**Background**

Small chocolate makers, patisseries and cafés keep melted chocolate ready for dipping and moulding. Over a direct flame or hot plate it scorches. They need a countertop electric bain marie: a heated water bath that keeps one pan of chocolate at a low, steady temperature. It is not for holding hot food. We expect to sell 1,000 a year at a middle trade price, so cost matters, but it must look at home on a bench that customers can see.

**Goals**

- Hold the water at any setting from 20 to 50 °C, and show its temperature, that the power is on, and when it is heating.
- Warm 4 litres of water from 15 to 45 °C within 20 minutes, at any voltage from 220 to 240 V.
- Be ready to heat with no more than 2.5 litres of water in it.
- Shut itself off if it runs dry, and stay off until someone switches it off and it has cooled.
- Be light enough for one person to carry and empty each evening: 10 kg at most, without water.

**Constraints**

- Takes EN 631 size 1/2 pans, 325 × 265 mm over the flange and up to 150 mm deep. The opening must be 303 to 308 by 243 to 248 mm.
- Carries 170 N of pan, chocolate and water.
- At most 400 mm wide, 340 mm deep and 360 mm high, controls included, cord excluded.
- Stands level on benches that are up to 6 mm out.
- Draws no more than 800 W, from a 10 A socket to AS/NZS 3112.
- Earthed appliance to IEC 60335-1, with a point for the kitchen's bonding wire.
- No opening in the case may pass a 12 mm finger.
- Splashes, spilt chocolate and daily wiping are normal. Water must not reach the electrical parts.

The designer's answer:

### What the pan and the socket settle

The pan fixes the opening at 305 × 245 mm. Its flange then lies 10 mm onto the rim all round.

Heating 4 litres by 30 °C takes 4 × 4,186 × 30 = 502 kJ. A stock element of 700 W at 240 V has 82 Ω, so it gives 588 W at 220 V. The water alone then needs 14.2 minutes, which leaves almost 6 for the steel and losses. At 240 V it draws 2.9 A.

The worst load on the feet comes on an uneven bench, when two diagonal feet carry everything: (84 + 170) / 2 = 127 N each.

### Where the controls go

| Choice | Alternative | Why it loses |
|---|---|---|
| Controls under the tank | Controls beside it | The rim is 355 mm wide, so a 400 mm limit leaves 45 mm; a 50 mm knob doesn't fit |
| Tubular element in the water | Heating pad bonded under the floor | Two fewer holes in the tank, but a failed pad has to be stripped off the floor or takes the tank with it |
| Folded, welded tank | Deep-drawn tank | Its tools don't pay at 1,000 a year |
| Emptying by tipping | Drain valve | Another joint to seal and clean; the unit is light enough to tip |

The tank is 185 mm deep. A 150 mm pan leaves 35 mm below it, and the element's top is 24 mm above the floor. The tank floor stands 128 mm above the bench, which gives 103 mm between its underside and the bottom cover for controls and wiring.

### A tank that hangs and sheds spills

Floor, front and back are one folded sheet, and the two ends are welded in. The rim is 25 mm wide and turns down into a 12.5 mm skirt outside the case, so spills run off outside. The control strip lies 10 mm back under a step.

The rim rests on the case's top flanges. If the two sides alone carry the load and the tank, 100 N each, the rim bends over a 5.5 mm lever: 100 × 5.5 / (285 × 1² / 6) = 12 N/mm². The side's flange, loaded at its tip, bends over 17.5 mm and sees 37. Both are far below the yield of 304 at about 210.

### A case that can be louvred

Warm air leaves through sixteen louvres, eight a side. They are pressed inward and open at the top by 4.6 mm, so splashes run back out. A case folded from one sheet would overhang the louvre tool, so sides, back and front posts are separate and are spot welded together.

The bottom cover is 2 mm thick because it carries the feet. From a foot's nut to the cover's edge is 25 mm; over a 40 mm band, 127 × 25 / (40 × 2² / 6) = 119 N/mm². A 1 mm cover would see 476 and yield.

The cover bears on the sides' bottom flanges, which are only 1 mm thick. If a foot's load met a flange at its tip, over the same band, it would see 127 × 17.5 / (40 × 1² / 6) = 333 N/mm² and yield. How the load really spreads has to be worked out before release; if it doesn't spread enough, the flanges need backing strips.

### Getting two bulbs through the floor

Thermostat and thermometer each have a 6 mm bulb on a 1.8 mm capillary. Led over the rim, the capillaries would lie under the pan's flange and lift it, so they go through the floor. Each gland has a 6.5 mm bore for the bulb and a stuffing box at its dry end. A slit silicone packing and two slotted followers slip on sideways, and a cap squeezes the packing from 3 to 2.5 mm.

Inside, a spring strap holds both bulbs and both legs of the element down on a bridge. I estimate 80 N on each bulb, still to be tested.

### Running dry

A capillary limiter would need a third bulb and gland, and in an empty tank its bulb would hang in air. Instead, a copper shoe on the element leads heat through the floor to a 90 °C bimetal cut-out on the dry side. A leaf spring holds the cut-out flat with an estimated 27 N. Its holding resistor has its own neutral wire, so it stays open whatever the thermostat does, until the unit is switched off or unplugged and has cooled. I expect a dry start to trip it in about a minute, with the sheath near 375 °C; both need thermocouples to confirm.

The spring is earthed and the cut-out's tabs are live, so an insulating adapter sits between them. From tab over the adapter's shroud to the spring is 2.9 + 1.3 + 4.5 = about 9 mm.

### Pieces, materials and processes

| Piece | Material | Process and what it asks |
|---|---|---|
| Tank and ends | 304, 1 mm | Laser, brake, TIG, polish, passivate; one bend radius, corners that close |
| Sides | 304, 1 mm | Laser, brake, louvre tool; slits cut first, so the tool only forms |
| Back, posts, control panel | 304, 1 mm | Laser, brake, polish; wider holes where bends add scatter |
| Bottom cover | 304, 2 mm | Laser, brake, polish |
| Lower clip | 304, 2 mm | Laser, brake, tumble, passivate |
| Bulb clip, cut-out bracket | 301 spring strip, 0.6 and 1 mm | Laser, brake; inside radii of four thicknesses |
| Gland, cap | 304 | Turned from hexagon bar; relief for the tap |
| Follower | 304, 2 mm | Laser, tumble, passivate |
| Packing | Silicone, 3 mm | Stamped from sheet |
| Knob | Aluminium A380 | Die cast, polished; hollow, 2 mm walls, draft |
| Knob insert | PA6 V0 | Injection moulded; slit nose to release the undercut |
| Foot | PA6-GF30 | Moulded over an M8 screw's head |
| Adapter | PBT-GF30 V0 | Injection moulded; even walls, draft |
| Rating plate | Aluminium 5052 | Laser, tumble |

Bought: element, two-pole switch, capillary thermostat and thermometer, cut-out, lamps, fused terminal block, cord with plug and clamp, seals and fasteners.

The metal knobs need the nylon inserts to insulate them from their spindles. Plastic knobs would save those pieces; I accept the cost for a metal front.

### Building it from the empty case

1. Press the nuts into the sides; weld sides, back and posts together.
2. Rivet the bare panel to the posts while there is room for the riveter, then fit controls, lamps, thermometer and knobs.
3. Fit terminal block, earth screws and cord to the left wall.
4. Weld and leak-test the tank; fit bridge, glands, element and cut-out.
5. Lower the tank in and rivet its skirt.
6. Feed the bulbs up through the glands, screw the strap down, pack the glands.
7. Wire from below, then fit cover and feet.
8. Test earth, insulation, switching and leaks.

### Check against the brief

| Target | Verdict |
|---|---|
| 20 to 50 °C, displays | Met by the thermostat's range, a thermometer and two lamps; steadiness to be tested |
| 4 litres in 20 minutes | 14.2 minutes for the water at 220 V; with losses, to be tested |
| Ready with 2.5 litres | Met: 1.9 litres reach the top of the clamp |
| Shuts off dry, stays off | To be tested |
| 10 kg | Met: 8.6 kg |
| Pan and opening | Met: 305 × 245 mm; a 150 mm pan clears the clamp by more than 9 mm |
| 170 N | Not yet shown: 12 N/mm² in the rim, 37 in the sides' top flanges and 119 in the cover are below 210, but the bottom flanges are open |
| 400 × 340 × 360 mm | Met: about 362 over clamp and rivets, 308 over the knobs, 322 with the feet out |
| 6 mm of levelling | Met: 8.75 mm with the thread fully engaged |
| 800 W | Met: 700 W at 240 V |
| 12 mm finger | Met: the widest gap is 9 mm, beside the posts underneath |
| IEC 60335-1, bonding point | Bonding screw fitted; standard to be tested |
| Water kept from electrical parts | To be tested |
| Middle price | Not costed; pieces, tools and labour have to be priced at 1,000 a year |

Besides the bottom flanges, two weak spots remain. The switch stands below the rim's front edge and relies on the skirt, the step and the closed case to stay dry; a spill test must prove that. And the knobs' grip on their spindles depends on a spring ring round each insert's slit nose, since the bore alone is too sensitive to tolerance; pull and torque tests at the limits of tolerance come before release, and a knob that slips needs a stiffer ring.

design.py (build123d, millimetres) builds the pieces and their assembly, and ends with product, the parts list, where each made piece names the folder of its shop programs. Its other words: bodies: what moves as one, the first standing still; joins: how the copies of a body hold; joints: a tree, each at 0 in the pose drawn; after: joints that move first; holds_by: the pair that keeps a setting, or hand, or load; lifted: off the floor for this move; flexible: thin and springy; cables: drawn only; order: each copy with the way it comes from, and how far; show: about six seconds of the product at work; set: formed after fitting; comes_out: pulls right out; carries: the load of its use; yearly: how many are made in a year; spec: the ratings, loads, sizes and flows of such a product; turn: leaves its place by turning. Part 1 of 2:

FILE: design.py
"""Countertop bain marie that tempers chocolate at 20 to 50 C in a half-size gastronorm pan; it is not for holding hot food."""
from math import atan2, degrees, hypot, radians, sqrt, tan

from build123d import *


# Sheet and fasteners
T, BEND_R = 1, 1.5
OUT_R = BEND_R + T
SPRING_BEND = 4  # inside radius of spring strip, in thicknesses
CUT_PLAY = 0.4  # of a part in a laser-cut hole
RIVET_D, RIVET_HOLE, M4_HOLE = 3.2, 3.3, 4.5
RIVET_CLEAR = 4.2  # the hole under the head takes up the scatter of bends and welds
WIDE_HOLE = 6.5  # does the same under an M5 head, and clears a weld stud's flange
CLINCH_HOLE, CLINCH_D, CLINCH_H = 6.4, 8.7, 2  # self-clinching nut M5
PAN_HEADS, BUTTON_HEADS = {4: (8, 3.1), 5: (9.5, 3.7)}, {4: (7.6, 2.2)}  # thread: (across, high)
NUTS, THIN_NUTS = {4: (7, 3.2), 5: (8, 4.7), 8: (13, 6.8), 14: (21, 12.8)}, {8: (13, 4), 12: (18, 6)}

# Tank: the 305 x 245 opening takes an EN 631 pan of size 1/2
WIDTH, DEPTH, HEIGHT = 355, 295, 313
RIM, SKIRT = 25, 12.5
TANK_X, TANK_Y = WIDTH / 2 - RIM, DEPTH / 2 - RIM
TANK_H = 185
SKIRT_RIVET_Y, SKIRT_RIVET_DROP = 101, 7.5

# Body; heights count from its lower edge
BASE, SKIRT_PLAY, POST_W = 24, 0.5, 28
BODY_X, BODY_Y = WIDTH / 2 - T - SKIRT_PLAY, DEPTH / 2 - T - SKIRT_PLAY
BODY_H = HEIGHT - T - BASE
FLANGE, LAP = 18, 22
SKIRT_RIVETS = [(y, HEIGHT - BASE - SKIRT_RIVET_DROP) for y in (-SKIRT_RIVET_Y, SKIRT_RIVET_Y)]
LOUVRE_L, LOUVRE_H, LOUVRE_DEEP = 84, 17, 5.5
LOUVRE_SLIT = 1  # cut by the laser, so that the louvre tool only forms
LOUVRE_Y, LOUVRE_TOP, LOUVRE_PITCH, LOUVRE_ROWS = 87, 260.5, 50, 4
LOUVRES = [(y, LOUVRE_TOP - row * LOUVRE_PITCH) for y in (-LOUVRE_Y, LOUVRE_Y) for row in range(LOUVRE_ROWS)]

# Left wall and cord; places are (backward, up)
CORD_AT, EARTH_AT, BOND_AT, PLATE_AT = (-44, 45), (-66, 30), (81, 45), (16, 35.5)  # the bond screw takes the kitchen's bonding wire
PLATE_W, PLATE_H, PLATE_PITCH = 62, 40, 52
CORD_D, COIL_OUT, COIL_R, COIL_TURNS, COIL_PITCH = 7, 59, 50, 4, 8
PLUG_OUT, PLUG_L = 118, 48
PIN_SECTION, PIN_R, PIN_L, PIN_SLEEVE, EARTH_PIN_R, EARTH_PIN_L = (1.6, 6.35), 7.92, 17, 8.7, 10.31, 20  # AS/NZS 3112
SLEEVED_PINS = [Rot(Z=turn) * Pos(0, PIN_R, PLUG_L) * Rot(Z=90) for turn in (-60, 60)]
BLOCK_AT, BLOCK_L, BLOCK_H, POLE_PITCH, FUSE_W = (16, 61), 26, 18, 18, 10
CLAMP_D, CLAMP_FLATS, CORD_IN = 15.9, 14, 14  # double-D hole of a 5/8 in strain-relief bush
LOCK_T, LUG_T, LUG_L = 0.6, 0.8, 15

# Control panel
PANEL_X = BODY_X - POST_W
STRIP_H, STEP_H, RECESS = 95.5, 38, 10
KNOB_X, KNOB_Z, LAMP_X, LAMP_Z, GAUGE_Z = 99, 46, 39, 70.5, 21.5
LENS_D, LENS_H, BEZEL, WINDOW, SCALE, TICKS, TICK_PITCH = 13, 4, (70, 15), (53, 8), (35, 7), 6, 5
GAUGE_W, GAUGE_H, GAUGE_L = 62, 11.5, 60  # thermometer case
LAMP_D, LAMP_L, O_RING_CORD, O_RING_SEAT = 8, 38, 1.5, 1.2
SWITCH_SIZE, THERMOSTAT_SIZE, CONTROL_BACK = (34, 22, 38), (36, 44, 30), 8
CONTROL_PITCH = 28  # two M4, the usual fixing of appliance controls
SPINDLE_D, SPINDLE_FLAT, SPINDLE_L, SPINDLE_IN = 6, 4.6, 20, 12
EAR_L, EAR_H = 12, 80  # of panel and posts, between the cover's lip and the tank
PANEL_RIVETS = [(35, 26), (35, 84)]  # (behind the front, up): in the ears, 24 clear of strip and sill for the riveter
PANEL_TOP = BODY_Y - TANK_Y - OUT_R  # the top flange is caught under the rim, between the skirt and the tank's wall

# Knob
KNOB_D, KNOB_H, KNOB_TAPER, KNOB_SKIRT, KNOB_EDGE, KNOB_GAP = 50, 23, 5, 8, 0.8, 1
GRIP_W, GRIP_R, GRIP_COVE, GRIP_END = 20, 120, 7, 21
KNOB_WALL, HUB_Z, HUB_WEB, CORE_DRAFT = 2, 14, 9, 3
INSERT_WALL, INSERT_L, INSERT_GLUE, BORE_RELIEF, BORE_GRIP, BORE_LAND = 3, 9, 0.05, 0.12, 0.05, 3
NOSE_D, NOSE_L, NOSE_SLIT, RING_T, RING_W = 8.5, 9, (1, 8), 0.6, 5
INSERT_Z = KNOB_H - KNOB_WALL - INSERT_L

# Bottom cover and feet
FOOT_X, FOOT_Y, FOOT_D, FOOT_PAD, FOOT_SQUARE = 141, 101, 38, 5, 17
STUD_D, STUD_PITCH, STUD_L, STUD_Z = 8, 1.25, 35, 9
LEVEL_TURNS, OFF_TURNS = 7, 24  # of a foot: with its thread fully engaged, and until it is out of both its nuts
RIVET_NUT_D, RIVET_NUT_L, RIVET_NUT_HEAD = 11.1, 12.5, 1.5  # as set, swollen from 10.9 into its hole
COVER_T, COVER_Y, COVER_LIP = 2, 116, 12  # thicker, as it carries the feet
COVER_SCREW_IN, COVER_SCREW_Y = 10, 75
VENT_L, VENT_W, VENT_PITCH, VENT_COLUMNS, VENT_ROW_PITCH = 70, 3, 50, 5, 120
FOOT_H = BASE - COVER_T - RIVET_NUT_HEAD - NUTS[STUD_D][1]
SILL = BODY_Y - COVER_Y - T

# Element, sensor bulbs, glands and cut-out, from the middle of the tank floor
TUBE_D, TUBE_Z, TUBE_BEND, ELEMENT_X, ELEMENT_Y = 8, 20, 14, 115, 60
BUSH_D, BUSH_L, BUSH_COLLAR, TAIL_D, TAIL_L, WASHER_T = 14, 18, 25, 6, 38, 2
SEAL_T, SEAL_SET = 1.6, 1.25  # fibre washers, free and drawn down
SHOE_L, SHOE_W, SHOE_T, SHOE_STUD_Y = 30, 20, 2, 48
BULB_D, BULB_L, BULB_X, BULB_Y, CAPILLARY_D = 6, 80, 15, 24, 1.8
CLIP_T, CLIP_W, CLIP_PINCH, BRIDGE_L, BRIDGE_T = 0.6, 30, 0.5, 140, 2
GLAND_X, GLAND_D, GLAND_PITCH, GLAND_AF, GLAND_HEAD, GLAND_L, GLAND_BORE = 85, 12, 1, 17, 4, 23, 6.5
CHAMBER_D, CHAMBER_L, FOLLOWER_T, FOLLOWER_PLAY = 8.5, 5.5, 2, 0.2
CAP_L, CAP_WALL, RELIEF_D, RELIEF_L = 14, 1.5, 12.3, 5  # thread relief to DIN 76
PACKING_D, PACKING_T, PACKING_SET = 8, 3, 2.5  # it fills its chamber at 2.65
CUTOUT_X, CUTOUT_Y, CUTOUT_D, CUTOUT_H = -65, 53, 16, 12
ADAPTER_D, ADAPTER_T, ADAPTER_CUP, ROCKER_H = 28, 2, 4, 0.5
SHROUD_L, SHROUD_W, SHROUD_H, SHROUD_T = 22, 15, 6, 1.5
BRACKET_W, BRACKET_ARM, WELD_STUD_X, WELD_STUD_PITCH, WELD_STUD_L, WELD_FLANGE = 32, 36, 50, 18, 8, 0.8
BRACKET_PRELOAD = 4  # degrees that the arm is bent further than it sits
TANK_EARTH_AT = (-100, -5)
BRIDGE_H = TUBE_Z - TUBE_D / 2
CLIP_SCREWS_AT = [(0, side * (BULB_Y + ELEMENT_Y) / 2) for side in (-1, 1)]
BUSHES_AT = [(-ELEMENT_X, y) for y in (-ELEMENT_Y, ELEMENT_Y)]
GLANDS_AT = [(GLAND_X, y) for y in (-BULB_Y, BULB_Y)]

# Roots of the push-on tabs, each on its own part
TAB_L = 12
SWITCH_TABS = [(x, SWITCH_SIZE[1] / 2, z) for x in (-11, 11) for z in (-22, -40)]  # live and neutral in, then out
THERMOSTAT_TABS = [(x, THERMOSTAT_SIZE[1] / 2, -30) for x in (10, -10)]
LAMP_TABS = [(x, 0, -LAMP_L) for x in (2, -2)]
CUTOUT_TABS = [(x, 0, -CUTOUT_H) for x in (-6, 6, 0)]  # live in, live out, and the neutral of its holding resistor
ELEMENT_TABS = [(*at, -TAIL_L) for at in BUSHES_AT] + [(4.6 - ELEMENT_X, -ELEMENT_Y, -BUSH_L)]  # the last earths the sheath

UP = (Align.CENTER, Align.CENTER, Align.MIN)
DOWN = (Align.CENTER, Align.CENTER, Align.MAX)
FLIP = Rot(Y=180)


def folded(*points, thickness=T, radius=BEND_R):
    """Section of a folded sheet whose middle runs through the points."""
    with BuildSketch() as section:
        with BuildLine():
            FilletPolyline(*points, radius=radius + thickness / 2)
        trace(line_width=thickness)
    return section.sketch


def rim(half):
    """Mitred rim and skirt of a tank wall that runs along X; the wet face is y = 0."""
    with BuildPart() as part:
        with BuildSketch(Plane.YZ):
            add(folded((T / 2, -SKIRT), (T / 2, -T / 2), (RIM - T / 2, -T / 2), (RIM - T / 2, -SKIRT)))
            with Locations((0, -OUT_R - SKIRT / 2)):
                Rectangle(RIM, SKIRT, mode=Mode.SUBTRACT)
        extrude(amount=half + RIM - OUT_R, both=True)
        fillet(part.edges().filter_by(Axis.Y).group_by(Axis.Z)[0], 2)
        for side in (-1, 1):
            split(bisect_by=Plane((side * half, 0, 0), z_dir=(-side, 1, 0)))
    return part.part


def make_tank():
    # Floor, front and back in one; the two ends are TIG welded in
    with BuildPart() as part:
        with BuildSketch(Plane.YZ):
            y, top = TANK_Y + T / 2, TANK_H - OUT_R
            add(folded((-y, top), (-y, -T / 2), (y, -T / 2), (y, top)))
        extrude(amount=TANK_X + OUT_R, both=True)
        with Locations(Pos(0, TANK_Y, TANK_H), Pos(0, -TANK_Y, TANK_H) * Rot(Z=180)):
            add(rim(TANK_X))
        with Locations(*BUSHES_AT):
            Hole((BUSH_D + CUT_PLAY) / 2)
        with Locations(*GLANDS_AT):
            Hole((GLAND_D + CUT_PLAY) / 2)
    return part.part


def make_tank_end():
    with BuildPart() as part:
        with Locations((0, T / 2)):
            Box(2 * TANK_Y, T, TANK_H - OUT_R, align=UP)
        fillet(part.edges().filter_by(Axis.Y).group_by(Axis.Z)[0], BEND_R)
        with Locations((0, 0, TANK_H)):
            add(rim(TANK_Y))
        with BuildSketch(Plane.XZ.offset(-RIM)):
            with Locations((0, TANK_H - SKIRT_RIVET_DROP)), GridLocations(2 * SKIRT_RIVET_Y, 0, 2, 1):
                Circle(RIVET_CLEAR / 2)
        extrude(amount=T, mode=Mode.SUBTRACT)
    return part.part


def louvre():
    """Blade with domed ends, lanced along X and pressed toward +Z."""
    radii = (LOUVRE_H**2 + LOUVRE_DEEP**2) / (2 * LOUVRE_DEEP)
    slope = degrees(atan2(LOUVRE_H, radii - LOUVRE_DEEP))
    root_r, half = BEND_R + T / 2, LOUVRE_L / 2 - LOUVRE_H
    with BuildPart() as part:
        with BuildSketch(Plane.YZ.offset(half)) as blade:
            with BuildLine():
                root = JernArc((-LOUVRE_H, T / 2), (1, 0), root_r, slope)
                JernArc(root @ 1, root % 1, radii - root_r, -slope)
            trace(line_width=T)
        revolve(axis=Axis((half, 0, 0), (0, 0, 1)), revolution_arc=90)
        extrude(blade.sketch, amount=half, dir=(-1, 0, 0))
        mirror(about=Plane.YZ)
    return part.part


def louvre_window():
    with BuildPart() as part:
        with BuildSketch():
            SlotOverall(LOUVRE_L, 2 * LOUVRE_H)
            split(bisect_by=Plane.XZ)
        extrude(amount=2 * LOUVRE_DEEP)
    return part.part


def tray():
    """A side as it leaves the brake, slit where its louvres will open."""
    # The press can't louvre a folded U, so sides, back and posts are spot welded into one body
    with BuildPart() as part:
        with BuildSketch(Plane.XZ):
            x, face = BODY_Y - T / 2, POST_W - OUT_R
            add(folded((-x, face), (-x, T / 2), (x, T / 2), (x, face)))
        extrude(amount=BODY_H - T, dir=(0, 1, 0))
        with Locations((0, 0), (0, BODY_H)):
            Box(2 * (BODY_Y - OUT_R), 2 * OUT_R, T, align=UP, mode=Mode.SUBTRACT)
        with BuildSketch(Plane.YZ):
            add(folded((T / 2, FLANGE), (T / 2, T / 2), (BODY_H - T / 2, T / 2), (BODY_H - T / 2, FLANGE)))
        extrude(amount=BODY_Y - OUT_R - T, both=True)
        with BuildSketch():
            with Locations(*LOUVRES), Locations((0, LOUVRE_SLIT / 2)):
                SlotOverall(LOUVRE_L + 2 * LOUVRE_SLIT, LOUVRE_SLIT)
            with Locations(*SKIRT_RIVETS):
                Circle(RIVET_HOLE / 2)
        extrude(amount=T, mode=Mode.SUBTRACT)
    return part.part


def left_tray():
    with BuildPart() as part:
        add(tray())
        with BuildSketch():
            with Locations(CORD_AT):
                Circle(CLAMP_D / 2)
                Rectangle(CLAMP_FLATS, 2 * CLAMP_D, mode=Mode.INTERSECT)
            with Locations(EARTH_AT, BOND_AT):
                Circle(CLINCH_HOLE / 2)
            with Locations(BLOCK_AT):
                Circle(M4_HOLE / 2)
            with Locations(PLATE_AT), GridLocations(PLATE_PITCH, 0, 2, 1):
                Circle(RIVET_HOLE / 2)
        extrude(amount=T, mode=Mode.SUBTRACT)
    return part.part


def louvred(side):
    """The folded side with its louvres formed, and its bottom flange drilled for the cover's nuts."""
    with BuildPart() as part:
        add(side)
        with Locations(*LOUVRES):
            add(louvre_window(), mode=Mode.SUBTRACT)
            add(louvre())
        with BuildSketch(Plane.XZ), Locations((0, COVER_SCREW_IN)), GridLocations(2 * COVER_SCREW_Y, 0, 2, 1):
            Circle(CLINCH_HOLE / 2)
        extrude(amount=-T, mode=Mode.SUBTRACT)
    return part.part


def make_right_side():
    return louvred(tray())


def make_left_side():
    return louvred(left_tray())


def make_back():
    # Laps inside the rear flanges of the sides
    with BuildPart() as part:
        with BuildSketch(Plane.YZ):
            top = BODY_H - T / 2
            add(folded((T - SILL, T / 2), (-T / 2, T / 2), (-T / 2, top), (-FLANGE, top)))
        extrude(amount=BODY_X - FLANGE - T, both=True)
        with Locations((0, -T / 2, BODY_H / 2)):
            Box(2 * (PANEL_X + LAP), T, BODY_H - 2 * (OUT_R + T))
    return part.part


def make_right_post():
    # The post's return would overhang the louvre tool, so it is an angle lapped behind the side's front flange
    with BuildPart() as part:
        with BuildSketch():
            add(folded((LAP, 1.5 * T), (T / 2, 1.5 * T), (T / 2, FLANGE)))
        extrude(amount=BODY_H, dir=(0, 0, 1))
        with Locations((0, FLANGE)):
            Box(T, SILL - FLANGE, STRIP_H, align=Align.MIN)
        with Locations((0, SILL, COVER_LIP)):
            Box(T, EAR_L, EAR_H, align=Align.MIN)
        with Locations(Plane.YZ), Locations(*PANEL_RIVETS):
            Hole(RIVET_HOLE / 2)
    return part.part


def make_left_post():
    with BuildPart() as part:
        add(make_right_post())
        mirror(about=Plane.YZ, mode=Mode.REPLACE)
    return part.part


def make_control_panel():
    strip, knee, top = RECESS + T / 2, STRIP_H + STEP_H, BODY_H - T / 2
    side_flanges = [  # start, lean, length, depth
        ((strip, OUT_R), 0, STRIP_H - OUT_R, SILL - RECESS),
        ((strip, STRIP_H), degrees(atan2(RECESS, STEP_H)), hypot(RECESS, STEP_H) - T / 2, FLANGE / 2),
        ((T / 2, knee), 0, BODY_H - knee - OUT_R, FLANGE),
    ]
    with BuildPart() as part:
        with BuildSketch(Plane.YZ):
            add(folded((SILL, T / 2), (strip, T / 2), (strip, STRIP_H), (T / 2, knee), (T / 2, top), (PANEL_TOP, top)))
        extrude(amount=PANEL_X - OUT_R, dir=(1, 0, 0))
        for start, lean, length, depth in side_flanges:
            plane = Plane(Pos(PANEL_X - T / 2, *start) * Rot(X=lean)).offset(T)
            with BuildSketch(plane):
                add(folded((-2 * OUT_R, 0), (0, 0), (0, depth - T / 2)))
            extrude(amount=length - 2 * T, dir=plane.z_dir)
        with Locations((PANEL_X - T, SILL, COVER_LIP)):
            Box(T, EAR_L, EAR_H, align=Align.MIN)
        with BuildSketch(Plane.YZ.offset(PANEL_X)), Locations(*PANEL_RIVETS):
            Circle(RIVET_CLEAR / 2)
        extrude(amount=-T, mode=Mode.SUBTRACT)
        mirror(about=Plane.YZ)
        with BuildSketch(Plane.XZ.offset(-RECESS)):
            with Locations((-KNOB_X, KNOB_Z), (KNOB_X, KNOB_Z)):
                Circle(SPINDLE_D / 2 + 1)
                with GridLocations(CONTROL_PITCH, 0, 2, 1):
                    Circle(M4_HOLE / 2)
            with Locations((-LAMP_X, LAMP_Z), (LAMP_X, LAMP_Z)):
                Circle((LAMP_D + CUT_PLAY) / 2)
            with Locations((0, GAUGE_Z)):
                SlotOverall(GAUGE_W + CUT_PLAY, GAUGE_H + CUT_PLAY)
        extrude(amount=-T, mode=Mode.SUBTRACT)
    return part.part


def make_bottom_cover():
    # Slotted, with its long edges folded up
    with BuildPart() as part:
        with BuildSketch(Plane.YZ):
            y, z = COVER_Y - COVER_T / 2, COVER_T / 2
            add(folded((-y, COVER_LIP), (-y, z), (y, z), (y, COVER_LIP), thickness=COVER_T, radius=COVER_T))
        extrude(amount=BODY_X - FLANGE - T, both=True)
        with BuildSketch():
            RectangleRounded(2 * (BODY_X - OUT_R), 2 * (COVER_Y - 3 * COVER_T), 3)
        extrude(amount=COVER_T)
        with BuildSketch():
            with GridLocations(VENT_PITCH, VENT_ROW_PITCH, VENT_COLUMNS, 2):
                SlotOverall(VENT_L, VENT_W, rotation=90)
            with GridLocations(2 * FOOT_X, 2 * FOOT_Y, 2, 2):
                Circle(RIVET_NUT_D / 2)
            with GridLocations(2 * (BODY_X - COVER_SCREW_IN), 2 * COVER_SCREW_Y, 2, 2):
                Circle(WIDE_HOLE / 2)
        extrude(amount=COVER_T, mode=Mode.SUBTRACT)
    return part.part


def make_rating_plate():
    with BuildPart() as part:
        with BuildSketch():
            RectangleRounded(PLATE_W, PLATE_H, 1)
            with GridLocations(PLATE_PITCH, 0, 2, 1):
                Circle((RIVET_D + CUT_PLAY) / 2, mode=Mode.SUBTRACT)
        extrude(amount=T)
    return part.part


def knob_form(inset=0):
    """A crowned cone with two scoops that leave a barrel-shaped grip; with an inset, the hollow behind it."""
    r, flank, floor = KNOB_D / 2 - inset, GRIP_W / 2 - inset, KNOB_SKIRT - inset
    corners = [(flank + 0.8, floor), (KNOB_D, floor), (KNOB_D, KNOB_H + 1), (flank, KNOB_H + 1)]
    with BuildPart() as part:
        Cone(r, r - KNOB_H * tan(radians(KNOB_TAPER)), KNOB_H, align=UP)
        with Locations((0, 0, KNOB_H - GRIP_R)):
            Cylinder(GRIP_R - inset, 2 * KNOB_D, rotation=(0, 90, 0), mode=Mode.INTERSECT)
        for side in (-1, 1):
            with BuildSketch(Plane.XZ) as scoop:
                Polygon(*[(side * x, z) for x, z in corners[::side]], align=None)
                fillet(scoop.vertices().sort_by_distance((0, 0, 0))[0], GRIP_COVE + inset)
            revolve(axis=Axis((side * (GRIP_W / 2 - GRIP_R), 0, 0), (0, 0, 1)), mode=Mode.SUBTRACT)
        cone, crown = part.faces().filter_by(GeomType.CONE).sort_by(SortBy.AREA)[-1], part.faces().sort_by(Axis.Z)[-1]
        fillet([edge for edge in cone.edges() + crown.edges() if edge.center().Z > floor - 1], KNOB_EDGE)
    return part.part


def dee(wall):
    """The D section of the spindles, grown by a wall."""
    with BuildSketch() as section:
        Circle(SPINDLE_D / 2 + wall)
        split(bisect_by=Plane.XZ.offset(SPINDLE_FLAT - SPINDLE_D / 2 + wall), keep=Keep.BOTTOM)
    return section.sketch


def insert_body(gap=0):
    """The taper that is glued into the knob and keyed by its flat; with a gap, the knob's socket."""
    with BuildPart() as part:
        with BuildSketch():
            add(dee(INSERT_WALL + gap))
        extrude(amount=INSERT_L, taper=CORE_DRAFT)
        fillet(part.edges().filter_by(lambda edge: edge.center().Z > 1), 1)
    return part.part


def make_knob():
    tip = Pos(0, KNOB_D / 2 - GRIP_END * tan(radians(KNOB_TAPER)), GRIP_END)
    with BuildPart() as part:
        add(knob_form())
        with BuildPart(mode=Mode.SUBTRACT):
            add(knob_form(KNOB_WALL))
            with BuildSketch(Plane.XY.offset(HUB_Z)) as hub:  # webbed to both flanks of the grip
                add(dee(INSERT_WALL + KNOB_WALL))
                Rectangle(KNOB_D, HUB_WEB)
                fillet(hub.vertices(), 1)
            extrude(amount=KNOB_H - HUB_Z, taper=-CORE_DRAFT, mode=Mode.SUBTRACT)
        with Locations((0, 0, INSERT_Z)):
            add(insert_body(INSERT_GLUE), mode=Mode.SUBTRACT)
        for lean, length in ((-9, 18), (KNOB_TAPER - 90, 30)):  # index groove, on the crown and down the end
            with BuildSketch(tip * Rot(X=lean) * Pos(Z=0.2)):
                SlotOverall(length, 2.6, rotation=90)
            extrude(amount=-1, taper=20, mode=Mode.SUBTRACT)
    return part.part


def make_knob_insert():
    # Insulates the metal knob from its spindle; the D bore bottoms on the spindle, and a spring ring shuts the slit nose on it
    depth = NOSE_L + SPINDLE_L - KNOB_GAP - INSERT_Z
    with BuildPart() as part:
        add(insert_body())
        Cone(NOSE_D / 2, NOSE_D / 2 + 0.1, NOSE_L, align=DOWN)
        with BuildSketch(Plane.XY.offset(-NOSE_L)):
            add(dee(-BORE_GRIP))
        extrude(amount=depth, mode=Mode.SUBTRACT)
        with BuildSketch(Plane.XY.offset(BORE_LAND - NOSE_L)) as relief:  # a drafted slip fit leaves the grip to the jaws' land
            add(dee(BORE_RELIEF))
        extrude(amount=depth - BORE_LAND, taper=0.5, mode=Mode.SUBTRACT)
        extrude(relief.sketch, amount=-0.6, taper=20, mode=Mode.SUBTRACT)  # ramp on which the jaws spring off the core pin
        chamfer(part.edges().group_by(Axis.Z)[0], 0.4)
        with Locations((0, 0, -NOSE_L)):
            Box(2 * NOSE_D, *NOSE_SLIT, align=UP, mode=Mode.SUBTRACT)
    return part.part

def make_foot():
    """Moulded over the head of its stud; the square takes a spanner."""
    r, hub, neck = FOOT_D / 2, FOOT_SQUARE / 2 + 1, STUD_Z - 1
    with BuildPart() as part:
        with BuildSketch(), PolarLocations((r + hub) / 2 - 1, 6):  # ribs in the hollow underside
            Rectangle(r - hub - 1, 1.4)
        extrude(amount=neck, taper=-1)
        Cone(1.5 * r, hub, neck, align=UP, mode=Mode.INTERSECT)
        with BuildSketch(Plane.XZ) as section:
            Polygon((0, 1), (hub - 3.5, 1), (hub - 2.5, 0), (hub - 0.2, 0), (hub, 7), (r - 2.7, 4), (r - 2.5, 0),
                    (r, 0), (r - 0.1, FOOT_PAD), (7, 10.5), (0, 10.5), align=None)
            fillet(section.vertices().filter_by(lambda v: v.Y > 1 and hub - 1 < v.X < r - 1), 0.6)
        revolve()
        with BuildSketch(Plane.XY.offset(neck)):
            RectangleRounded(FOOT_SQUARE, FOOT_SQUARE, 1.5)
        extrude(amount=FOOT_H - neck, taper=1)
        with Locations((0, 0, FOOT_H)), PolarLocations(7.4, 4, 45):  # cored corners
            Cone(1.6, 1.8, 3, align=DOWN, mode=Mode.SUBTRACT)
        with Locations(Pos(Z=STUD_Z) * FLIP):
            add(make_foot_stud(), mode=Mode.SUBTRACT)
    return part.part


def make_bulb_clip():
    # A spring strap across both legs of the element, so that it can't swivel; its vees, drawn unsprung, pinch each bulb with 80 N
    web = CLIP_T / 2
    tube, bulb = [d / 2 + (d + CLIP_T) / sqrt(2) - web - CLIP_PINCH for d in (TUBE_D, BULB_D)]
    half = [(BULB_Y - bulb, web), (BULB_Y, web + bulb), (BULB_Y + bulb, web),
            (ELEMENT_Y - tube, web), (ELEMENT_Y, web + tube), (ELEMENT_Y + 0.8 * tube, web + 0.2 * tube)]
    with BuildPart() as part:
        with BuildSketch(Plane.YZ):
            add(folded(*[(-y, z) for y, z in reversed(half)], *half, thickness=CLIP_T, radius=SPRING_BEND * CLIP_T))
        extrude(amount=CLIP_W / 2, both=True)
        with Locations(*CLIP_SCREWS_AT):
            Hole(WIDE_HOLE / 2)
    return part.part


def make_lower_clip():
    # A bridge that stands on the tank floor under element and bulbs, and carries the clamp's two nuts
    with BuildPart() as part:
        with BuildSketch(Plane.YZ):
            y, z = (BRIDGE_L - BRIDGE_T) / 2, -BRIDGE_T / 2
            add(folded((-y, -BRIDGE_H), (-y, z), (y, z), (y, -BRIDGE_H), thickness=BRIDGE_T, radius=BRIDGE_T))
        extrude(amount=CLIP_W / 2, both=True)
        with Locations(*CLIP_SCREWS_AT):
            Hole(CLINCH_HOLE / 2)
    return part.part


def make_cutout_bracket():
    # Stepped leaf spring that presses the cut-out to the dry side of the floor with 27 N
    low = -CUTOUT_H - ADAPTER_T - ROCKER_H - T / 2
    with BuildPart() as part:
        with BuildSketch(Plane.XZ):
            add(folded((-BRACKET_W / 2, low), (BRACKET_ARM, low), (BRACKET_ARM, -T / 2), (WELD_STUD_X + 8, -T / 2), radius=SPRING_BEND * T))
        extrude(amount=BRACKET_W / 2, both=True)
        with BuildSketch():
            RectangleRounded(SHROUD_L + CUT_PLAY, SHROUD_W + CUT_PLAY, 2 * SHROUD_T)
            with Locations((WELD_STUD_X, 0)), GridLocations(0, WELD_STUD_PITCH, 1, 2):
                Circle(WIDE_HOLE / 2)
        extrude(amount=2 * low, mode=Mode.SUBTRACT)
    return part.part


def make_adapter():
    # Insulating cup for the cut-out; its shroud keys into the earthed bracket and keeps the tabs 9 of creepage from it
    back = Plane.XY.offset(ADAPTER_T)
    with BuildPart() as part:
        with BuildSketch():
            Circle(ADAPTER_D / 2)
        extrude(amount=ADAPTER_T, taper=1)
        with BuildSketch(back):  # the arm bears on this ridge, so the cut-out lies flat
            Rectangle(2, ADAPTER_D - ADAPTER_T)
        extrude(amount=ROCKER_H, taper=10)
        for wall, mode in ((0, Mode.ADD), (SHROUD_T, Mode.SUBTRACT)):
            with BuildSketch(-Plane.XY):
                Circle((CUTOUT_D + CUT_PLAY) / 2 + SHROUD_T - wall)
            extrude(amount=ADAPTER_CUP, taper=-1 if wall else 1, mode=mode)
            with BuildSketch(back):
                RectangleRounded(SHROUD_L - 2 * wall, SHROUD_W - 2 * wall, 2 * SHROUD_T - wall)
            extrude(amount=SHROUD_H, taper=-1 if wall else 1, mode=mode)
        with BuildSketch(), Locations(*[root[:2] for root in CUTOUT_TABS]):
            RectangleRounded(1.4, 7, 0.4)
        extrude(amount=ADAPTER_T, taper=1, mode=Mode.SUBTRACT)
    return part.part


def hexagon(across, height):
    """Hexagon on z = 0 with its corners chamfered at both ends."""
    with BuildPart() as part:
        Cylinder(across * 0.6, height, align=UP)
        chamfer(part.edges().filter_by(GeomType.CIRCLE), across * 0.1 + 0.1)
        with BuildSketch():
            RegularPolygon(across / 2, 6, major_radius=False)
        extrude(amount=height, mode=Mode.INTERSECT)
    return part.part


def make_gland():
    # Hollow bolt through the tank floor; the bulb passes through its bore, and its dry end is a stuffing box
    with BuildPart() as part:
        Cylinder(GLAND_D / 2, GLAND_L, align=DOWN)
        chamfer(part.edges().sort_by(Axis.Z)[0], 0.7 * GLAND_PITCH)
        add(hexagon(GLAND_AF, GLAND_HEAD))
        with Locations(Pos(Z=-GLAND_L) * FLIP):
            CounterBoreHole(GLAND_BORE / 2, CHAMBER_D / 2, CHAMBER_L)
    return part.part


def make_gland_cap():
    # Drives the outer follower into the stuffing box; the tap's lead runs out in the relief
    with BuildPart() as part:
        add(hexagon(GLAND_AF, CAP_L))
        with Locations((0, 0, CAP_L)):
            CounterBoreHole(GLAND_BORE / 2, GLAND_D / 2, CAP_L - CAP_WALL)
        with Locations((0, 0, CAP_WALL)):
            Cylinder(RELIEF_D / 2, RELIEF_L, align=UP, mode=Mode.SUBTRACT)
    return part.part


def make_follower():
    # Slips sideways on the capillary; one backs each face of the packing, and their opposed slots centre the capillary
    with BuildPart() as part:
        with BuildSketch() as outline:
            Circle((CHAMBER_D - FOLLOWER_PLAY) / 2)
            SlotCenterPoint((CHAMBER_D / 2, 0), (0, 0), CAPILLARY_D + FOLLOWER_PLAY, mode=Mode.SUBTRACT)
            fillet(outline.vertices().group_by(Axis.X)[-1], 0.3)
        extrude(amount=FOLLOWER_T)
    return part.part


def make_packing():
    # Knife-slit to slip on the capillary; the slit lies square to the followers' slots and is pressed shut in the chamber
    with BuildPart() as part:
        add(make_washer(CAPILLARY_D, PACKING_D, PACKING_T))
        Box(0.1, PACKING_D, PACKING_T, align=(Align.CENTER, Align.MIN, Align.MIN), mode=Mode.SUBTRACT)
    return part.part


# Bought parts


def make_washer(bore, outside, thick):
    with BuildPart() as part:
        Cylinder(outside / 2, thick, align=UP)
        Hole(bore / 2)
    return part.part


def make_square_washer():
    with BuildPart() as part:
        Box(12, 12, WASHER_T, align=DOWN)
        Hole(4 / 2)
    return part.part


def make_nut(d, sizes=NUTS):
    with BuildPart() as part:
        add(hexagon(*sizes[d]))
        Hole(d / 2)
    return part.part


def make_screw(d, length, heads=PAN_HEADS):
    across, high = heads[d]
    with BuildPart() as part:
        Cylinder(across / 2, high, align=UP)
        fillet(part.edges().sort_by(Axis.Z)[-1], 1.8)
        with BuildSketch(Plane.XY.offset(high)):
            RegularPolygon(d / 3, 6)
        extrude(amount=-high / 2, mode=Mode.SUBTRACT)
        Cylinder(d / 2, length, align=DOWN)
    return part.part


def make_foot_stud():
    with BuildPart() as part:
        add(hexagon(13, 5.3))
        Cylinder(STUD_D / 2, STUD_L, align=DOWN)
    return part.part


def make_clinch_nut():
    with BuildPart() as part:
        Cylinder(CLINCH_D / 2, CLINCH_H, align=UP)
        Cylinder(CLINCH_HOLE / 2, 0.9, align=DOWN)
        Hole(5 / 2)
    return part.part


def make_weld_stud(d):
    with BuildPart() as part:
        Cylinder((d + 1.5) / 2, WELD_FLANGE, align=DOWN)
        Cylinder(d / 2, WELD_STUD_L, align=DOWN)
    return part.part


def make_rivet(grip=2 * T):
    with BuildPart() as part:
        Cylinder(RIVET_D, 1, align=UP)
        fillet(part.edges().sort_by(Axis.Z)[-1], 0.9)
        Cylinder(RIVET_D / 2, grip + 3, align=DOWN)
        with Locations((0, 0, -grip)):
            Cylinder(2.3, 1.5, align=DOWN)
        Hole(0.9, 1.5)
    return part.part


def make_rivet_nut():
    with BuildPart() as part:
        Cylinder(RIVET_NUT_D / 2 + 2, RIVET_NUT_HEAD, align=DOWN)
        Cylinder(RIVET_NUT_D / 2, RIVET_NUT_L, align=UP)
        with Locations((0, 0, COVER_T)):
            Cylinder(RIVET_NUT_D / 2 + 1.5, 1.5, align=UP)
        with Locations(Pos(Z=-RIVET_NUT_HEAD) * FLIP):
            CounterBoreHole(STUD_D / 2, STUD_D / 2 + 0.5, RIVET_NUT_HEAD + RIVET_NUT_L - STUD_D)
    return part.part


def make_o_ring():
    with BuildPart() as part:
        Torus((LAMP_D + O_RING_CORD) / 2, O_RING_CORD / 2)
    return part.part


def tab(width=6.3):
    """Push-on tab to DIN 46244, pointing to -Z."""
    with BuildPart() as part:
        Box(0.8, width, TAB_L, align=DOWN)
    return part.part


def make_element():
    x, y = ELEMENT_X, ELEMENT_Y
    with BuildPart() as part:
        with BuildLine():
            FilletPolyline((-x, -y, 0), (-x, -y, TUBE_Z), (x, -y, TUBE_Z), (x, y, TUBE_Z), (-x, y, TUBE_Z), (-x, y, 0), radius=TUBE_BEND)
        with BuildSketch(), Locations(BUSHES_AT[0]):
            Circle(TUBE_D / 2)
        sweep()
        with Locations((0, 0, SEAL_SET)), Locations(*BUSHES_AT):
            Cylinder(BUSH_COLLAR / 2, 3, align=UP)
            Cylinder(BUSH_D / 2, BUSH_L + SEAL_SET, align=DOWN)
            Cylinder(TAIL_D / 2, TAIL_L + SEAL_SET, align=DOWN)  # ceramic sleeve of the terminal pin
        with Locations((x, 0)):  # support that stands on the floor
            Box(2, 16, TUBE_Z, align=UP)
        # A nickel-plated copper shoe, brazed to the heated tube and bolted to the floor, leads its heat to the cut-out
        with Locations((CUTOUT_X, y + SHOE_T / 2)):
            for wide, high in ((SHOE_T, TUBE_Z), (SHOE_W, SHOE_T)):
                Box(SHOE_L, wide, high, align=(Align.CENTER, Align.MAX, Align.MIN))
        with Locations((CUTOUT_X, SHOE_STUD_Y)):
            Hole(WIDE_HOLE / 2)
        with Locations(*ELEMENT_TABS):
            add(tab())
    return part.part


def make_sensor():
    with BuildPart() as part:
        Cylinder(BULB_D / 2, BULB_L, rotation=(0, 90, 0))
        fillet(part.edges().filter_by(GeomType.CIRCLE), 2)
    return part.part


def make_thermal_cutout():
    with BuildPart() as part:
        Cylinder(CUTOUT_D / 2, CUTOUT_H, align=DOWN)
        chamfer(part.edges().sort_by(Axis.Z)[0], 0.5)
        with Locations(*CUTOUT_TABS):
            add(tab())
    return part.part


def make_control(size, tabs):
    """Housing of the switch or the thermostat; z = 0 is the front of the panel."""
    with BuildPart() as part:
        with Locations((0, 0, -T)):
            Box(CONTROL_PITCH + 10, 16, CONTROL_BACK, align=DOWN)
        with Locations((0, 0, -CONTROL_BACK)):
            Box(*size, align=DOWN)
        with Locations(*tabs), Locations(Rot(X=90)):
            add(tab())
        Hole(SPINDLE_D / 2, SPINDLE_IN)
        with GridLocations(CONTROL_PITCH, 0, 2, 1):
            Hole(4 / 2, CONTROL_BACK)
    return part.part


def make_spindle():
    with BuildPart() as part:
        with Locations((0, 0, -SPINDLE_IN)):
            Cylinder((SPINDLE_D - 0.05) / 2, SPINDLE_IN + SPINDLE_L, align=UP)
        with Locations((0, -SPINDLE_FLAT, 2)):
            Box(SPINDLE_D, SPINDLE_D, SPINDLE_L, align=UP, mode=Mode.SUBTRACT)
    return part.part


def make_lamp():
    with BuildPart() as part:
        Cylinder(LENS_D / 2, LENS_H + 1, align=UP)
        with Locations((0, 0, LENS_H - LENS_D)):
            Sphere(LENS_D, mode=Mode.INTERSECT)
        Cylinder(LENS_D / 2 - 0.6, O_RING_SEAT, align=UP, mode=Mode.SUBTRACT)
        with Locations((0, 0, -LAMP_L)):
            Cylinder(LAMP_D / 2, LAMP_L + O_RING_SEAT, align=UP)
        with Locations(*LAMP_TABS):
            add(tab(2.8))
    return part.part


def make_thermometer():
    with BuildPart() as part:
        with BuildSketch():
            SlotOverall(*BEZEL)
            SlotOverall(*WINDOW, mode=Mode.SUBTRACT)
        extrude(amount=2)
        with BuildSketch():
            SlotOverall(GAUGE_W, GAUGE_H)
        extrude(amount=-GAUGE_L)
        with BuildSketch():
            RectangleRounded(*SCALE, 2.5)
            with Locations((0, 1)), GridLocations(TICK_PITCH, 0, TICKS, 1):
                Rectangle(0.6, 3.5, mode=Mode.SUBTRACT)
        extrude(amount=0.8)
        with Locations((0, 0, -T)), GridLocations(GAUGE_W - 5, 0, 2, 1):  # barbs
            Cone(2, 3.2, 6, align=DOWN)
    return part.part


def make_terminal_block():
    with BuildPart() as part:
        Box(BLOCK_L, POLE_PITCH + 12, BLOCK_H, align=UP)
        with Locations((0, (POLE_PITCH + 12 + FUSE_W) / 2)):  # pull-out fuse carrier beside the live pole
            Box(BLOCK_L, FUSE_W, BLOCK_H, align=UP)
            Box(BLOCK_L - 2, FUSE_W - 3, BLOCK_H + 8, align=UP)
        fillet(part.edges().filter_by(Axis.Z), 2)
        Hole(M4_HOLE / 2)
        with Locations((0, 0, BLOCK_H)), GridLocations(BLOCK_L / 2, POLE_PITCH, 2, 2):
            Hole(2.5, 4)
        with Locations((0, 0, BLOCK_H / 2)), GridLocations(BLOCK_L, POLE_PITCH, 2, 2):
            Cylinder(2, 4, rotation=(0, 90, 0), mode=Mode.SUBTRACT)
    return part.part


def make_earth_lug():
    with BuildPart() as part:
        Cylinder(5, LUG_T, align=UP)
        with Locations((0, LUG_L / 2)):
            Box(4, LUG_L, LUG_T, align=UP)
        with Locations((0, LUG_L - 3)):
            Box(4, 6, 4, align=UP)
        Hole(5.3 / 2)
    return part.part


def make_cord_clamp():
    """Strain-relief bush: its two jaws bite into the cord's sheath as it snaps into the wall."""
    with BuildPart() as part:
        Cylinder(CLAMP_D / 2, T, align=UP)
        with Locations((0, 0, T)):
            Cone(CLAMP_D / 2 + 0.5, CLAMP_D / 2 - 1.5, 8, align=UP)
        Box(CLAMP_FLATS, 2 * CLAMP_D, 2 * CLAMP_D, mode=Mode.INTERSECT)
        Cylinder(CLAMP_D / 2 + 1.5, 7, align=DOWN)
        chamfer(part.edges().sort_by(Axis.Z)[0], 2.5)
        Box(2 * CLAMP_D, 0.4, CLAMP_D, align=DOWN, mode=Mode.SUBTRACT)
        Hole(CORD_D / 2 - 0.3)
    return part.part


def make_mains_cord():
    """Coiled as it is packed; it enters the wall at the origin, along Z."""
    coil = Plane((0, COIL_R, -COIL_OUT), x_dir=(0, -1, 0), z_dir=(1, 0, 0)) * Helix(COIL_PITCH, COIL_PITCH, COIL_R)
    turns = [Pos(k * COIL_PITCH) * coil for k in range(COIL_TURNS)]
    with BuildPart() as part:
        with BuildLine():
            entry = Line((0, 0, CORD_IN), (0, 0, -CORD_IN))
            Spline(entry @ 1, coil @ 0, tangents=(entry % 1, coil % 0))
            add(turns)
            Spline(turns[-1] @ 1, (COIL_TURNS * COIL_PITCH, 0, -PLUG_OUT), tangents=(coil % 1, entry % 1))
        with BuildSketch(Plane.XY.offset(CORD_IN)):
            Circle(CORD_D / 2)
        sweep()
    return part.part


def make_plug():
    """Bead, neck, cone, finger flange and barrel; the cord enters at the origin."""
    with BuildPart() as part:
        with BuildSketch(Plane.XZ) as outline:
            Polygon((0, 0), (6, 0), (10, 4), (10, 7), (7, 9), (7, 17), (20, 33), (22, 34), (22, 38), (20, 38), (20, PLUG_L), (0, PLUG_L), align=None)
            fillet(outline.vertices().filter_by(lambda v: v.X > 0), 0.9)
        revolve()
        with Locations(*SLEEVED_PINS):  # insulation on the roots of the live and neutral pins
            Box(*PIN_SECTION, PIN_SLEEVE, align=UP)
    return part.part


def make_plug_pin(length):
    with BuildPart() as part:
        Box(*PIN_SECTION, length, align=UP)
        fillet(part.edges().filter_by(Axis.X).group_by(Axis.Z)[-1], 2)
    return part.part


# Places
FLOOR = Pos(Z=HEIGHT - TANK_H)
LEFT_WALL, RIGHT_WALL = WALLS = [Rot(Z=turn) * Pos(-BODY_X, 0, BASE) * Plane.YZ.location for turn in (0, 180)]
CORD, EARTH, BOND, PLATE, BLOCK = [LEFT_WALL * Pos(*at) for at in (CORD_AT, EARTH_AT, BOND_AT, PLATE_AT, BLOCK_AT)]
PLUG = CORD * Pos(COIL_TURNS * COIL_PITCH, 0, -PLUG_OUT) * FLIP
STRIP = Pos(0, RECESS - BODY_Y, BASE) * Plane.XZ.location
SWITCH, THERMOSTAT = CONTROLS = [STRIP * Pos(x, KNOB_Z) for x in (-KNOB_X, KNOB_X)]
GREEN, AMBER = LAMPS = [STRIP * Pos(x, LAMP_Z) for x in (-LAMP_X, LAMP_X)]
GAUGE = STRIP * Pos(0, GAUGE_Z)
INSERTS = [at * Pos(Z=KNOB_GAP + INSERT_Z) for at in CONTROLS]
COVER = Pos(Z=BASE - COVER_T)
COVER_SCREWS = [COVER * Pos(side * (BODY_X - COVER_SCREW_IN), y) for side in (-1, 1) for y in (-COVER_SCREW_Y, COVER_SCREW_Y)]
FEET = [Pos(x, y) for y in (-FOOT_Y, FOOT_Y) for x in (-FOOT_X, FOOT_X)]
BUSHES, GLANDS = [FLOOR * Pos(*at) for at in BUSHES_AT], [FLOOR * Pos(*at) for at in GLANDS_AT]
PACKINGS = [at * Pos(Z=SEAL_SET - GLAND_L + CHAMBER_L - FOLLOWER_T - PACKING_SET / 2) for at in GLANDS]
CAPS = [at * Pos(Z=-PACKING_SET / 2 - FOLLOWER_T - CAP_WALL) for at in PACKINGS]
SEAL = Pos(Z=(SEAL_SET - SEAL_T) / 2)
CLIP = FLOOR * Pos(BULB_X, 0, BRIDGE_H)
BULBS, CLIP_SCREWS = [CLIP * Pos(0, y, BULB_D / 2) for y in (-BULB_Y, BULB_Y)], [CLIP * Pos(*at) for at in CLIP_SCREWS_AT]
CUTOUT, SHOE = FLOOR * Pos(CUTOUT_X, CUTOUT_Y, -T), FLOOR * Pos(CUTOUT_X, SHOE_STUD_Y) * FLIP
WELD_STUDS = [CUTOUT * Pos(WELD_STUD_X, side * WELD_STUD_PITCH / 2) for side in (-1, 1)] + [SHOE]
STUD_SEATS = [at * Pos(Z=-grip) for at, grip in zip(WELD_STUDS, (T, T, SHOE_T))]
CLINCH_NUTS = [*[at * Pos(Z=COVER_T + T) for at in COVER_SCREWS], EARTH * Pos(Z=T), BOND * Pos(Z=T),
               *[at * Pos(Z=-BRIDGE_T) * FLIP for at in CLIP_SCREWS]]
# Each lug has its own toothed washer and nut; on the post they jam against the wall's nut, so turning its head can't slacken them
TANK_EARTH, POST_SEAT = FLOOR * Pos(*TANK_EARTH_AT, -T), EARTH * Pos(Z=T + CLINCH_H)
LUGS = [POST_SEAT * Rot(Z=-90), POST_SEAT * Pos(Z=LUG_T + LOCK_T + NUTS[5][1]), TANK_EARTH * Pos(Z=-WELD_FLANGE) * Rot(X=180)]


def lead(place, point, way):
    """A point of a cable and its direction there, both given on a placed part."""
    return ["frame", (place * Pos(point)).position, ((place * Pos(way)).position - place.position).normalized()]


def wire(finish, *leads, d=2.6):
    """A cable through the leads; it runs into the last one."""
    body, end, way = leads[-1]
    return {"d": d, "finish": finish, "through": [*leads[:-1], [body, end, -way]]}

def cables():
    # On a tab, each wire ends in a sleeved push-on receptacle
    live_in, neutral_in, live, neutral = [lead(SWITCH, (x, y + TAB_L, z), (x / 10, 1, -1)) for x, y, z in SWITCH_TABS]
    stat_in, stat_out = [lead(THERMOSTAT, (x, y + TAB_L, z), (0, 1, -4)) for x, y, z in THERMOSTAT_TABS]
    green, amber, cutout, element = [[lead(at, (x, y, z - TAB_L), (0, 0, -1)) for x, y, z in tabs]
                                     for at, tabs in ((GREEN, LAMP_TABS), (AMBER, LAMP_TABS), (CUTOUT, CUTOUT_TABS), (FLOOR, ELEMENT_TABS))]
    mains, fed = [[lead(BLOCK, (end * (BLOCK_L / 2 - 2), pole * POLE_PITCH / 2, T + BLOCK_H / 2), (end, 0, 0)) for pole in (1, -1)] for end in (-1, 1)]
    loops = [lead(BLOCK, (BLOCK_L, pole * POLE_PITCH / 2, 2 * BLOCK_H), (-1, 0, 1)) for pole in (1, -1)]
    cores, slack = lead(CORD, (0, 0, CORD_IN), (0, 0, 1)), lead(CORD, (20, -15, 45), (1, -1, 0))
    cord_lug, body_lug, tank_lug = [lead(at, (0, LUG_L, 2), (0, 2, 1)) for at in LUGS]
    instruments = [(lead(at, (0, -12, -back - 35), (0, 0, 1)), lead(at, (0, 0, -back), (0, 0, -1)))
                   for at, back in ((THERMOSTAT, CONTROL_BACK + THERMOSTAT_SIZE[2]), (GAUGE, GAUGE_L))]
    return [
        # Earth: the cord's longest core to the body's stud, then on to the tank's stud and the element's sheath
        *[wire("green plastic", *run) for run in ((cores, slack, cord_lug), (body_lug, tank_lug), (tank_lug, element[2]))],
        # Live: fuse in the block, switch, cut-out, thermostat, element; green lamp after the switch, amber lamp across the element
        *[wire("brown plastic", *run) for run in ((cores, mains[0]), (fed[0], loops[0], live_in), (live, cutout[0]), (cutout[1], stat_in),
                                                  (stat_out, element[1]), (live, green[0]), (stat_out, amber[0]))],
        # Neutral: block, the switch's second pole, element, lamps, and the cut-out, which so stays tripped whatever the thermostat does
        *[wire("blue plastic", *run) for run in ((cores, mains[1]), (fed[1], loops[1], neutral_in), (neutral, element[0]),
                                                 (neutral, green[1]), (element[0], amber[1]), (green[1], cutout[2]))],
        # Capillaries: bulb, gland, drip loop, thermostat or thermometer
        *[wire("stainless steel", lead(bulb, (BULB_L / 2, 0, 0), (1, 0, 0)), lead(gland, (0, 0, GLAND_HEAD), (0, 0, -1)),
               lead(cap, (0, 0, 0), (0, 0, -1)), *instrument, d=CAPILLARY_D) for bulb, gland, cap, instrument in zip(BULBS, GLANDS, CAPS, instruments)],
    ]


if __name__ == "__main__":
    assembly = Compound(children=[
        FLOOR * make_tank(),  # Tank-1
        *[FLOOR * Rot(Z=turn) * Pos(Y=TANK_X) * make_tank_end() for turn in (90, -90)],  # Tank end
        LEFT_WALL * make_left_side(),  # Left side-1
        RIGHT_WALL * make_right_side(),  # Right side-1
        Pos(0, BODY_Y - T, BASE) * make_back(),  # Back-1
        Pos(-PANEL_X, -BODY_Y, BASE) * make_left_post(),  # Left post-1
        Pos(PANEL_X, -BODY_Y, BASE) * make_right_post(),  # Right post-1
        Pos(0, -BODY_Y, BASE) * make_control_panel(),  # Control panel-1
        COVER * make_bottom_cover(),  # Bottom cover-1
        PLATE * Pos(Z=-T) * make_rating_plate(),  # Rating plate-1
        *[at * Pos(Z=KNOB_GAP) * make_knob() for at in CONTROLS],  # Knob
        *[at * make_knob_insert() for at in INSERTS],  # Knob insert
        *[at * make_foot() for at in FEET],  # Foot
        CLIP * make_bulb_clip(),  # Bulb clip-1
        CLIP * make_lower_clip(),  # Lower clip-1
        CUTOUT * make_cutout_bracket(),  # Cutout bracket-1
        CUTOUT * Pos(Z=-CUTOUT_H) * FLIP * make_adapter(),  # Adapter-1
        *[at * Pos(Z=SEAL_SET) * make_gland() for at in GLANDS],  # Gland
        *[at * make_gland_cap() for at in CAPS],  # Gland cap
        *[at * Pos(Z=-PACKING_T / 2) * make_packing() for at in PACKINGS],  # Packing
        *[at * Rot(Y=turn) * Pos(Z=PACKING_SET / 2) * make_follower() for turn in (0, 180) for at in PACKINGS],  # Follower
        *[at * SEAL * make_washer(GLAND_D, GLAND_AF, SEAL_T) for at in GLANDS],  # Gland seal
        *[at * Pos(Z=-T) * FLIP * make_nut(GLAND_D, THIN_NUTS) for at in GLANDS],  # Gland nut
        FLOOR * make_element(),  # Element-1
        *[at * SEAL * make_washer(BUSH_D, BUSH_COLLAR, SEAL_T) for at in BUSHES],  # Element seal
        *[at * Pos(Z=-T - WASHER_T) * make_washer(16, 30, WASHER_T) for at in BUSHES],  # Element washer
        *[at * Pos(Z=-T - WASHER_T) * FLIP * make_nut(BUSH_D) for at in BUSHES],  # Element nut
        *[at * make_sensor() for at in BULBS],  # Sensor
        *[at * Pos(Z=CLIP_T) * make_screw(5, 8) for at in CLIP_SCREWS],  # Clip screw
        *[at * make_clinch_nut() for at in CLINCH_NUTS],  # Clinch nut
        CUTOUT * make_thermal_cutout(),  # Thermal cutout-1
        *[at * make_weld_stud(4) for at in WELD_STUDS],  # Weld stud
        *[at * make_square_washer() for at in STUD_SEATS],  # Square washer
        *[at * Pos(Z=-WASHER_T) * FLIP * make_nut(4) for at in STUD_SEATS],  # Nut M4
        SWITCH * make_control(SWITCH_SIZE, SWITCH_TABS),  # Switch-1
        SWITCH * make_spindle(),  # Switch spindle-1
        THERMOSTAT * make_control(THERMOSTAT_SIZE, THERMOSTAT_TABS),  # Thermostat-1
        THERMOSTAT * make_spindle(),  # Thermostat spindle-1
        *[at * Pos(side * CONTROL_PITCH / 2, 0) * make_screw(4, 5, BUTTON_HEADS) for at in CONTROLS for side in (-1, 1)],  # Control screw
        *[at * Pos(Z=-NOSE_L) * make_washer(NOSE_D, NOSE_D + 2 * RING_T, RING_W) for at in INSERTS],  # Knob clip
        GREEN * make_lamp(),  # Green lamp-1
        AMBER * make_lamp(),  # Amber lamp-1
        *[at * Pos(Z=O_RING_SEAT / 2) * make_o_ring() for at in LAMPS],  # O-ring
        *[at * Pos(Z=-T) * FLIP * make_nut(LAMP_D, THIN_NUTS) for at in LAMPS],  # Lamp nut
        GAUGE * make_thermometer(),  # Thermometer-1
        BLOCK * Pos(Z=T) * make_terminal_block(),  # Terminal block-1
        BLOCK * FLIP * make_screw(4, 25),  # Block screw-1
        BLOCK * Pos(Z=T + BLOCK_H) * make_nut(4),  # Nut M4-4
        BOND * Pos(Z=-LOCK_T) * FLIP * make_screw(5, 10),  # Earth screw-1
        EARTH * FLIP * make_screw(5, 20),  # Earth post-1
        TANK_EARTH * make_weld_stud(5),  # Earth stud-1
        *[at * make_earth_lug() for at in LUGS],  # Earth lug
        *[at * Pos(Z=LUG_T) * make_washer(5.3, 10, LOCK_T) for at in LUGS],  # Lock washer
        BOND * FLIP * make_washer(5.3, 10, LOCK_T),  # Lock washer-4
        *[at * Pos(Z=LUG_T + LOCK_T) * make_nut(5) for at in LUGS],  # Nut M5
        CORD * make_cord_clamp(),  # Cord clamp-1
        CORD * make_mains_cord(),  # Mains cord-1
        PLUG * make_plug(),  # Plug-1
        *[PLUG * at * Pos(Z=PIN_SLEEVE) * make_plug_pin(PIN_L - PIN_SLEEVE) for at in SLEEVED_PINS],  # Plug pin
        PLUG * Pos(0, -EARTH_PIN_R, PLUG_L) * make_plug_pin(EARTH_PIN_L),  # Plug earth pin-1
        *[wall * Pos(*at, -T - SKIRT_PLAY) * FLIP * make_rivet(2 * T + SKIRT_PLAY) for wall in WALLS for at in SKIRT_RIVETS],  # Skirt rivet
        *[Pos(side * (PANEL_X - T), y - BODY_Y, BASE + z) * Rot(Y=-side * 90) * make_rivet() for side in (-1, 1) for y, z in PANEL_RIVETS],  # Rivet
        *[PLATE * Pos(side * PLATE_PITCH / 2, 0, -T) * FLIP * make_rivet() for side in (-1, 1)],  # Rivet
        *[at * FLIP * make_screw(5, 8) for at in COVER_SCREWS],  # Cover screw
        *[at * COVER * make_rivet_nut() for at in FEET],  # Rivet nut
        *[at * Pos(Z=STUD_Z) * FLIP * make_foot_stud() for at in FEET],  # Foot stud
        *[at * Pos(Z=FOOT_H) * make_nut(STUD_D) for at in FEET],  # Foot nut
    ])


def each(name, count=2, first=1):
    return [f"{name}-{first + k}" for k in range(count)]


def put(way, travel, *copies):
    return {"put": list(copies), "from": way, "travel": travel}


def group(name, first, *steps):
    return {"group": name, "steps": [{"put": first}, *steps]}


def thread(male, d, pitch, start, end, at=(0, 0)):
    return {"male": male, "d": d, "pitch": pitch, "from": [*at, start], "to": [*at, end]}


LEFT, RIGHT, FRONT, REAR, BELOW, ABOVE = (-1, 0, 0), (1, 0, 0), (0, -1, 0), (0, 1, 0), (0, 0, -1), (0, 0, 1)
STAINLESS = {"material": "stainless steel 304", "finish": "stainless steel"}
SPRING_STRIP = {"material": "stainless spring steel 301", "finish": "stainless steel"}
PLATED = {"material": "steel", "finish": "zinc steel"}
FIBRE = {"material": "fibre bound with rubber NBR", "finish": "#8a3b2a rubber"}
RIVET = {"bought": "blind rivet 3.2 x 6, truss head", "set": True, **STAINLESS}
LAMP = {"material": "PC", "grams": 5, "threads": [thread(True, LAMP_D, 0.75, 0, -LAMP_L)]}
CONTROL_THREADS = [thread(False, 4, 0.7, -T, -CONTROL_BACK, (side * CONTROL_PITCH / 2, 0)) for side in (-1, 1)]
SWITCH_UNIT = "rotary switch, 2 poles, 2 positions with detent, 250 V 16 A"
THERMOSTAT_UNIT = "capillary thermostat 20 to 50 C with friction spindle, 250 V 16 A"
CORD_SET = "mains cord 3 x 1 mm2 with moulded AS/NZS 3112 plug, 250 V 10 A"

product = {
    "name": "Countertop electric bain marie for tempering chocolate",
    "yearly": 1000,
    "pieces": {
        **{name: {"folder": name.lower().replace(" ", "_"), **STAINLESS} for name in (
            "Tank", "Tank end", "Left side", "Right side", "Back", "Left post", "Right post", "Control panel", "Bottom cover",
            "Lower clip", "Follower")},
        "Cutout bracket": {"folder": "cutout_bracket", **SPRING_STRIP},
        "Bulb clip": {"folder": "bulb_clip", "flexible": True, **SPRING_STRIP},
        "Gland": {"folder": "gland", **STAINLESS, "threads": [thread(True, GLAND_D, GLAND_PITCH, 0, -GLAND_L)]},
        "Gland cap": {"folder": "gland_cap", **STAINLESS, "threads": [thread(False, GLAND_D, GLAND_PITCH, CAP_L, CAP_WALL + RELIEF_L)]},
        "Rating plate": {"folder": "rating_plate", "material": "aluminium 5052-H32", "finish": "aluminium"},
        "Knob": {"folder": "knob", "material": "aluminium A380", "finish": "aluminium"},
        "Knob insert": {"folder": "knob_insert", "material": "PA6 V0", "finish": "black plastic"},
        "Foot": {"folder": "foot", "material": "PA6-GF30", "finish": "black plastic"},
        "Adapter": {"folder": "adapter", "material": "PBT-GF30 V0", "finish": "white plastic"},
        "Packing": {"folder": "packing", "material": "silicone", "finish": "white rubber"},
        "Gland seal": {"bought": "fibre sealing washer 12 x 17 x 1.6", **FIBRE},
        "Gland nut": {"bought": "ISO4035 M12x1"},  # ISO 8675 in this fine pitch
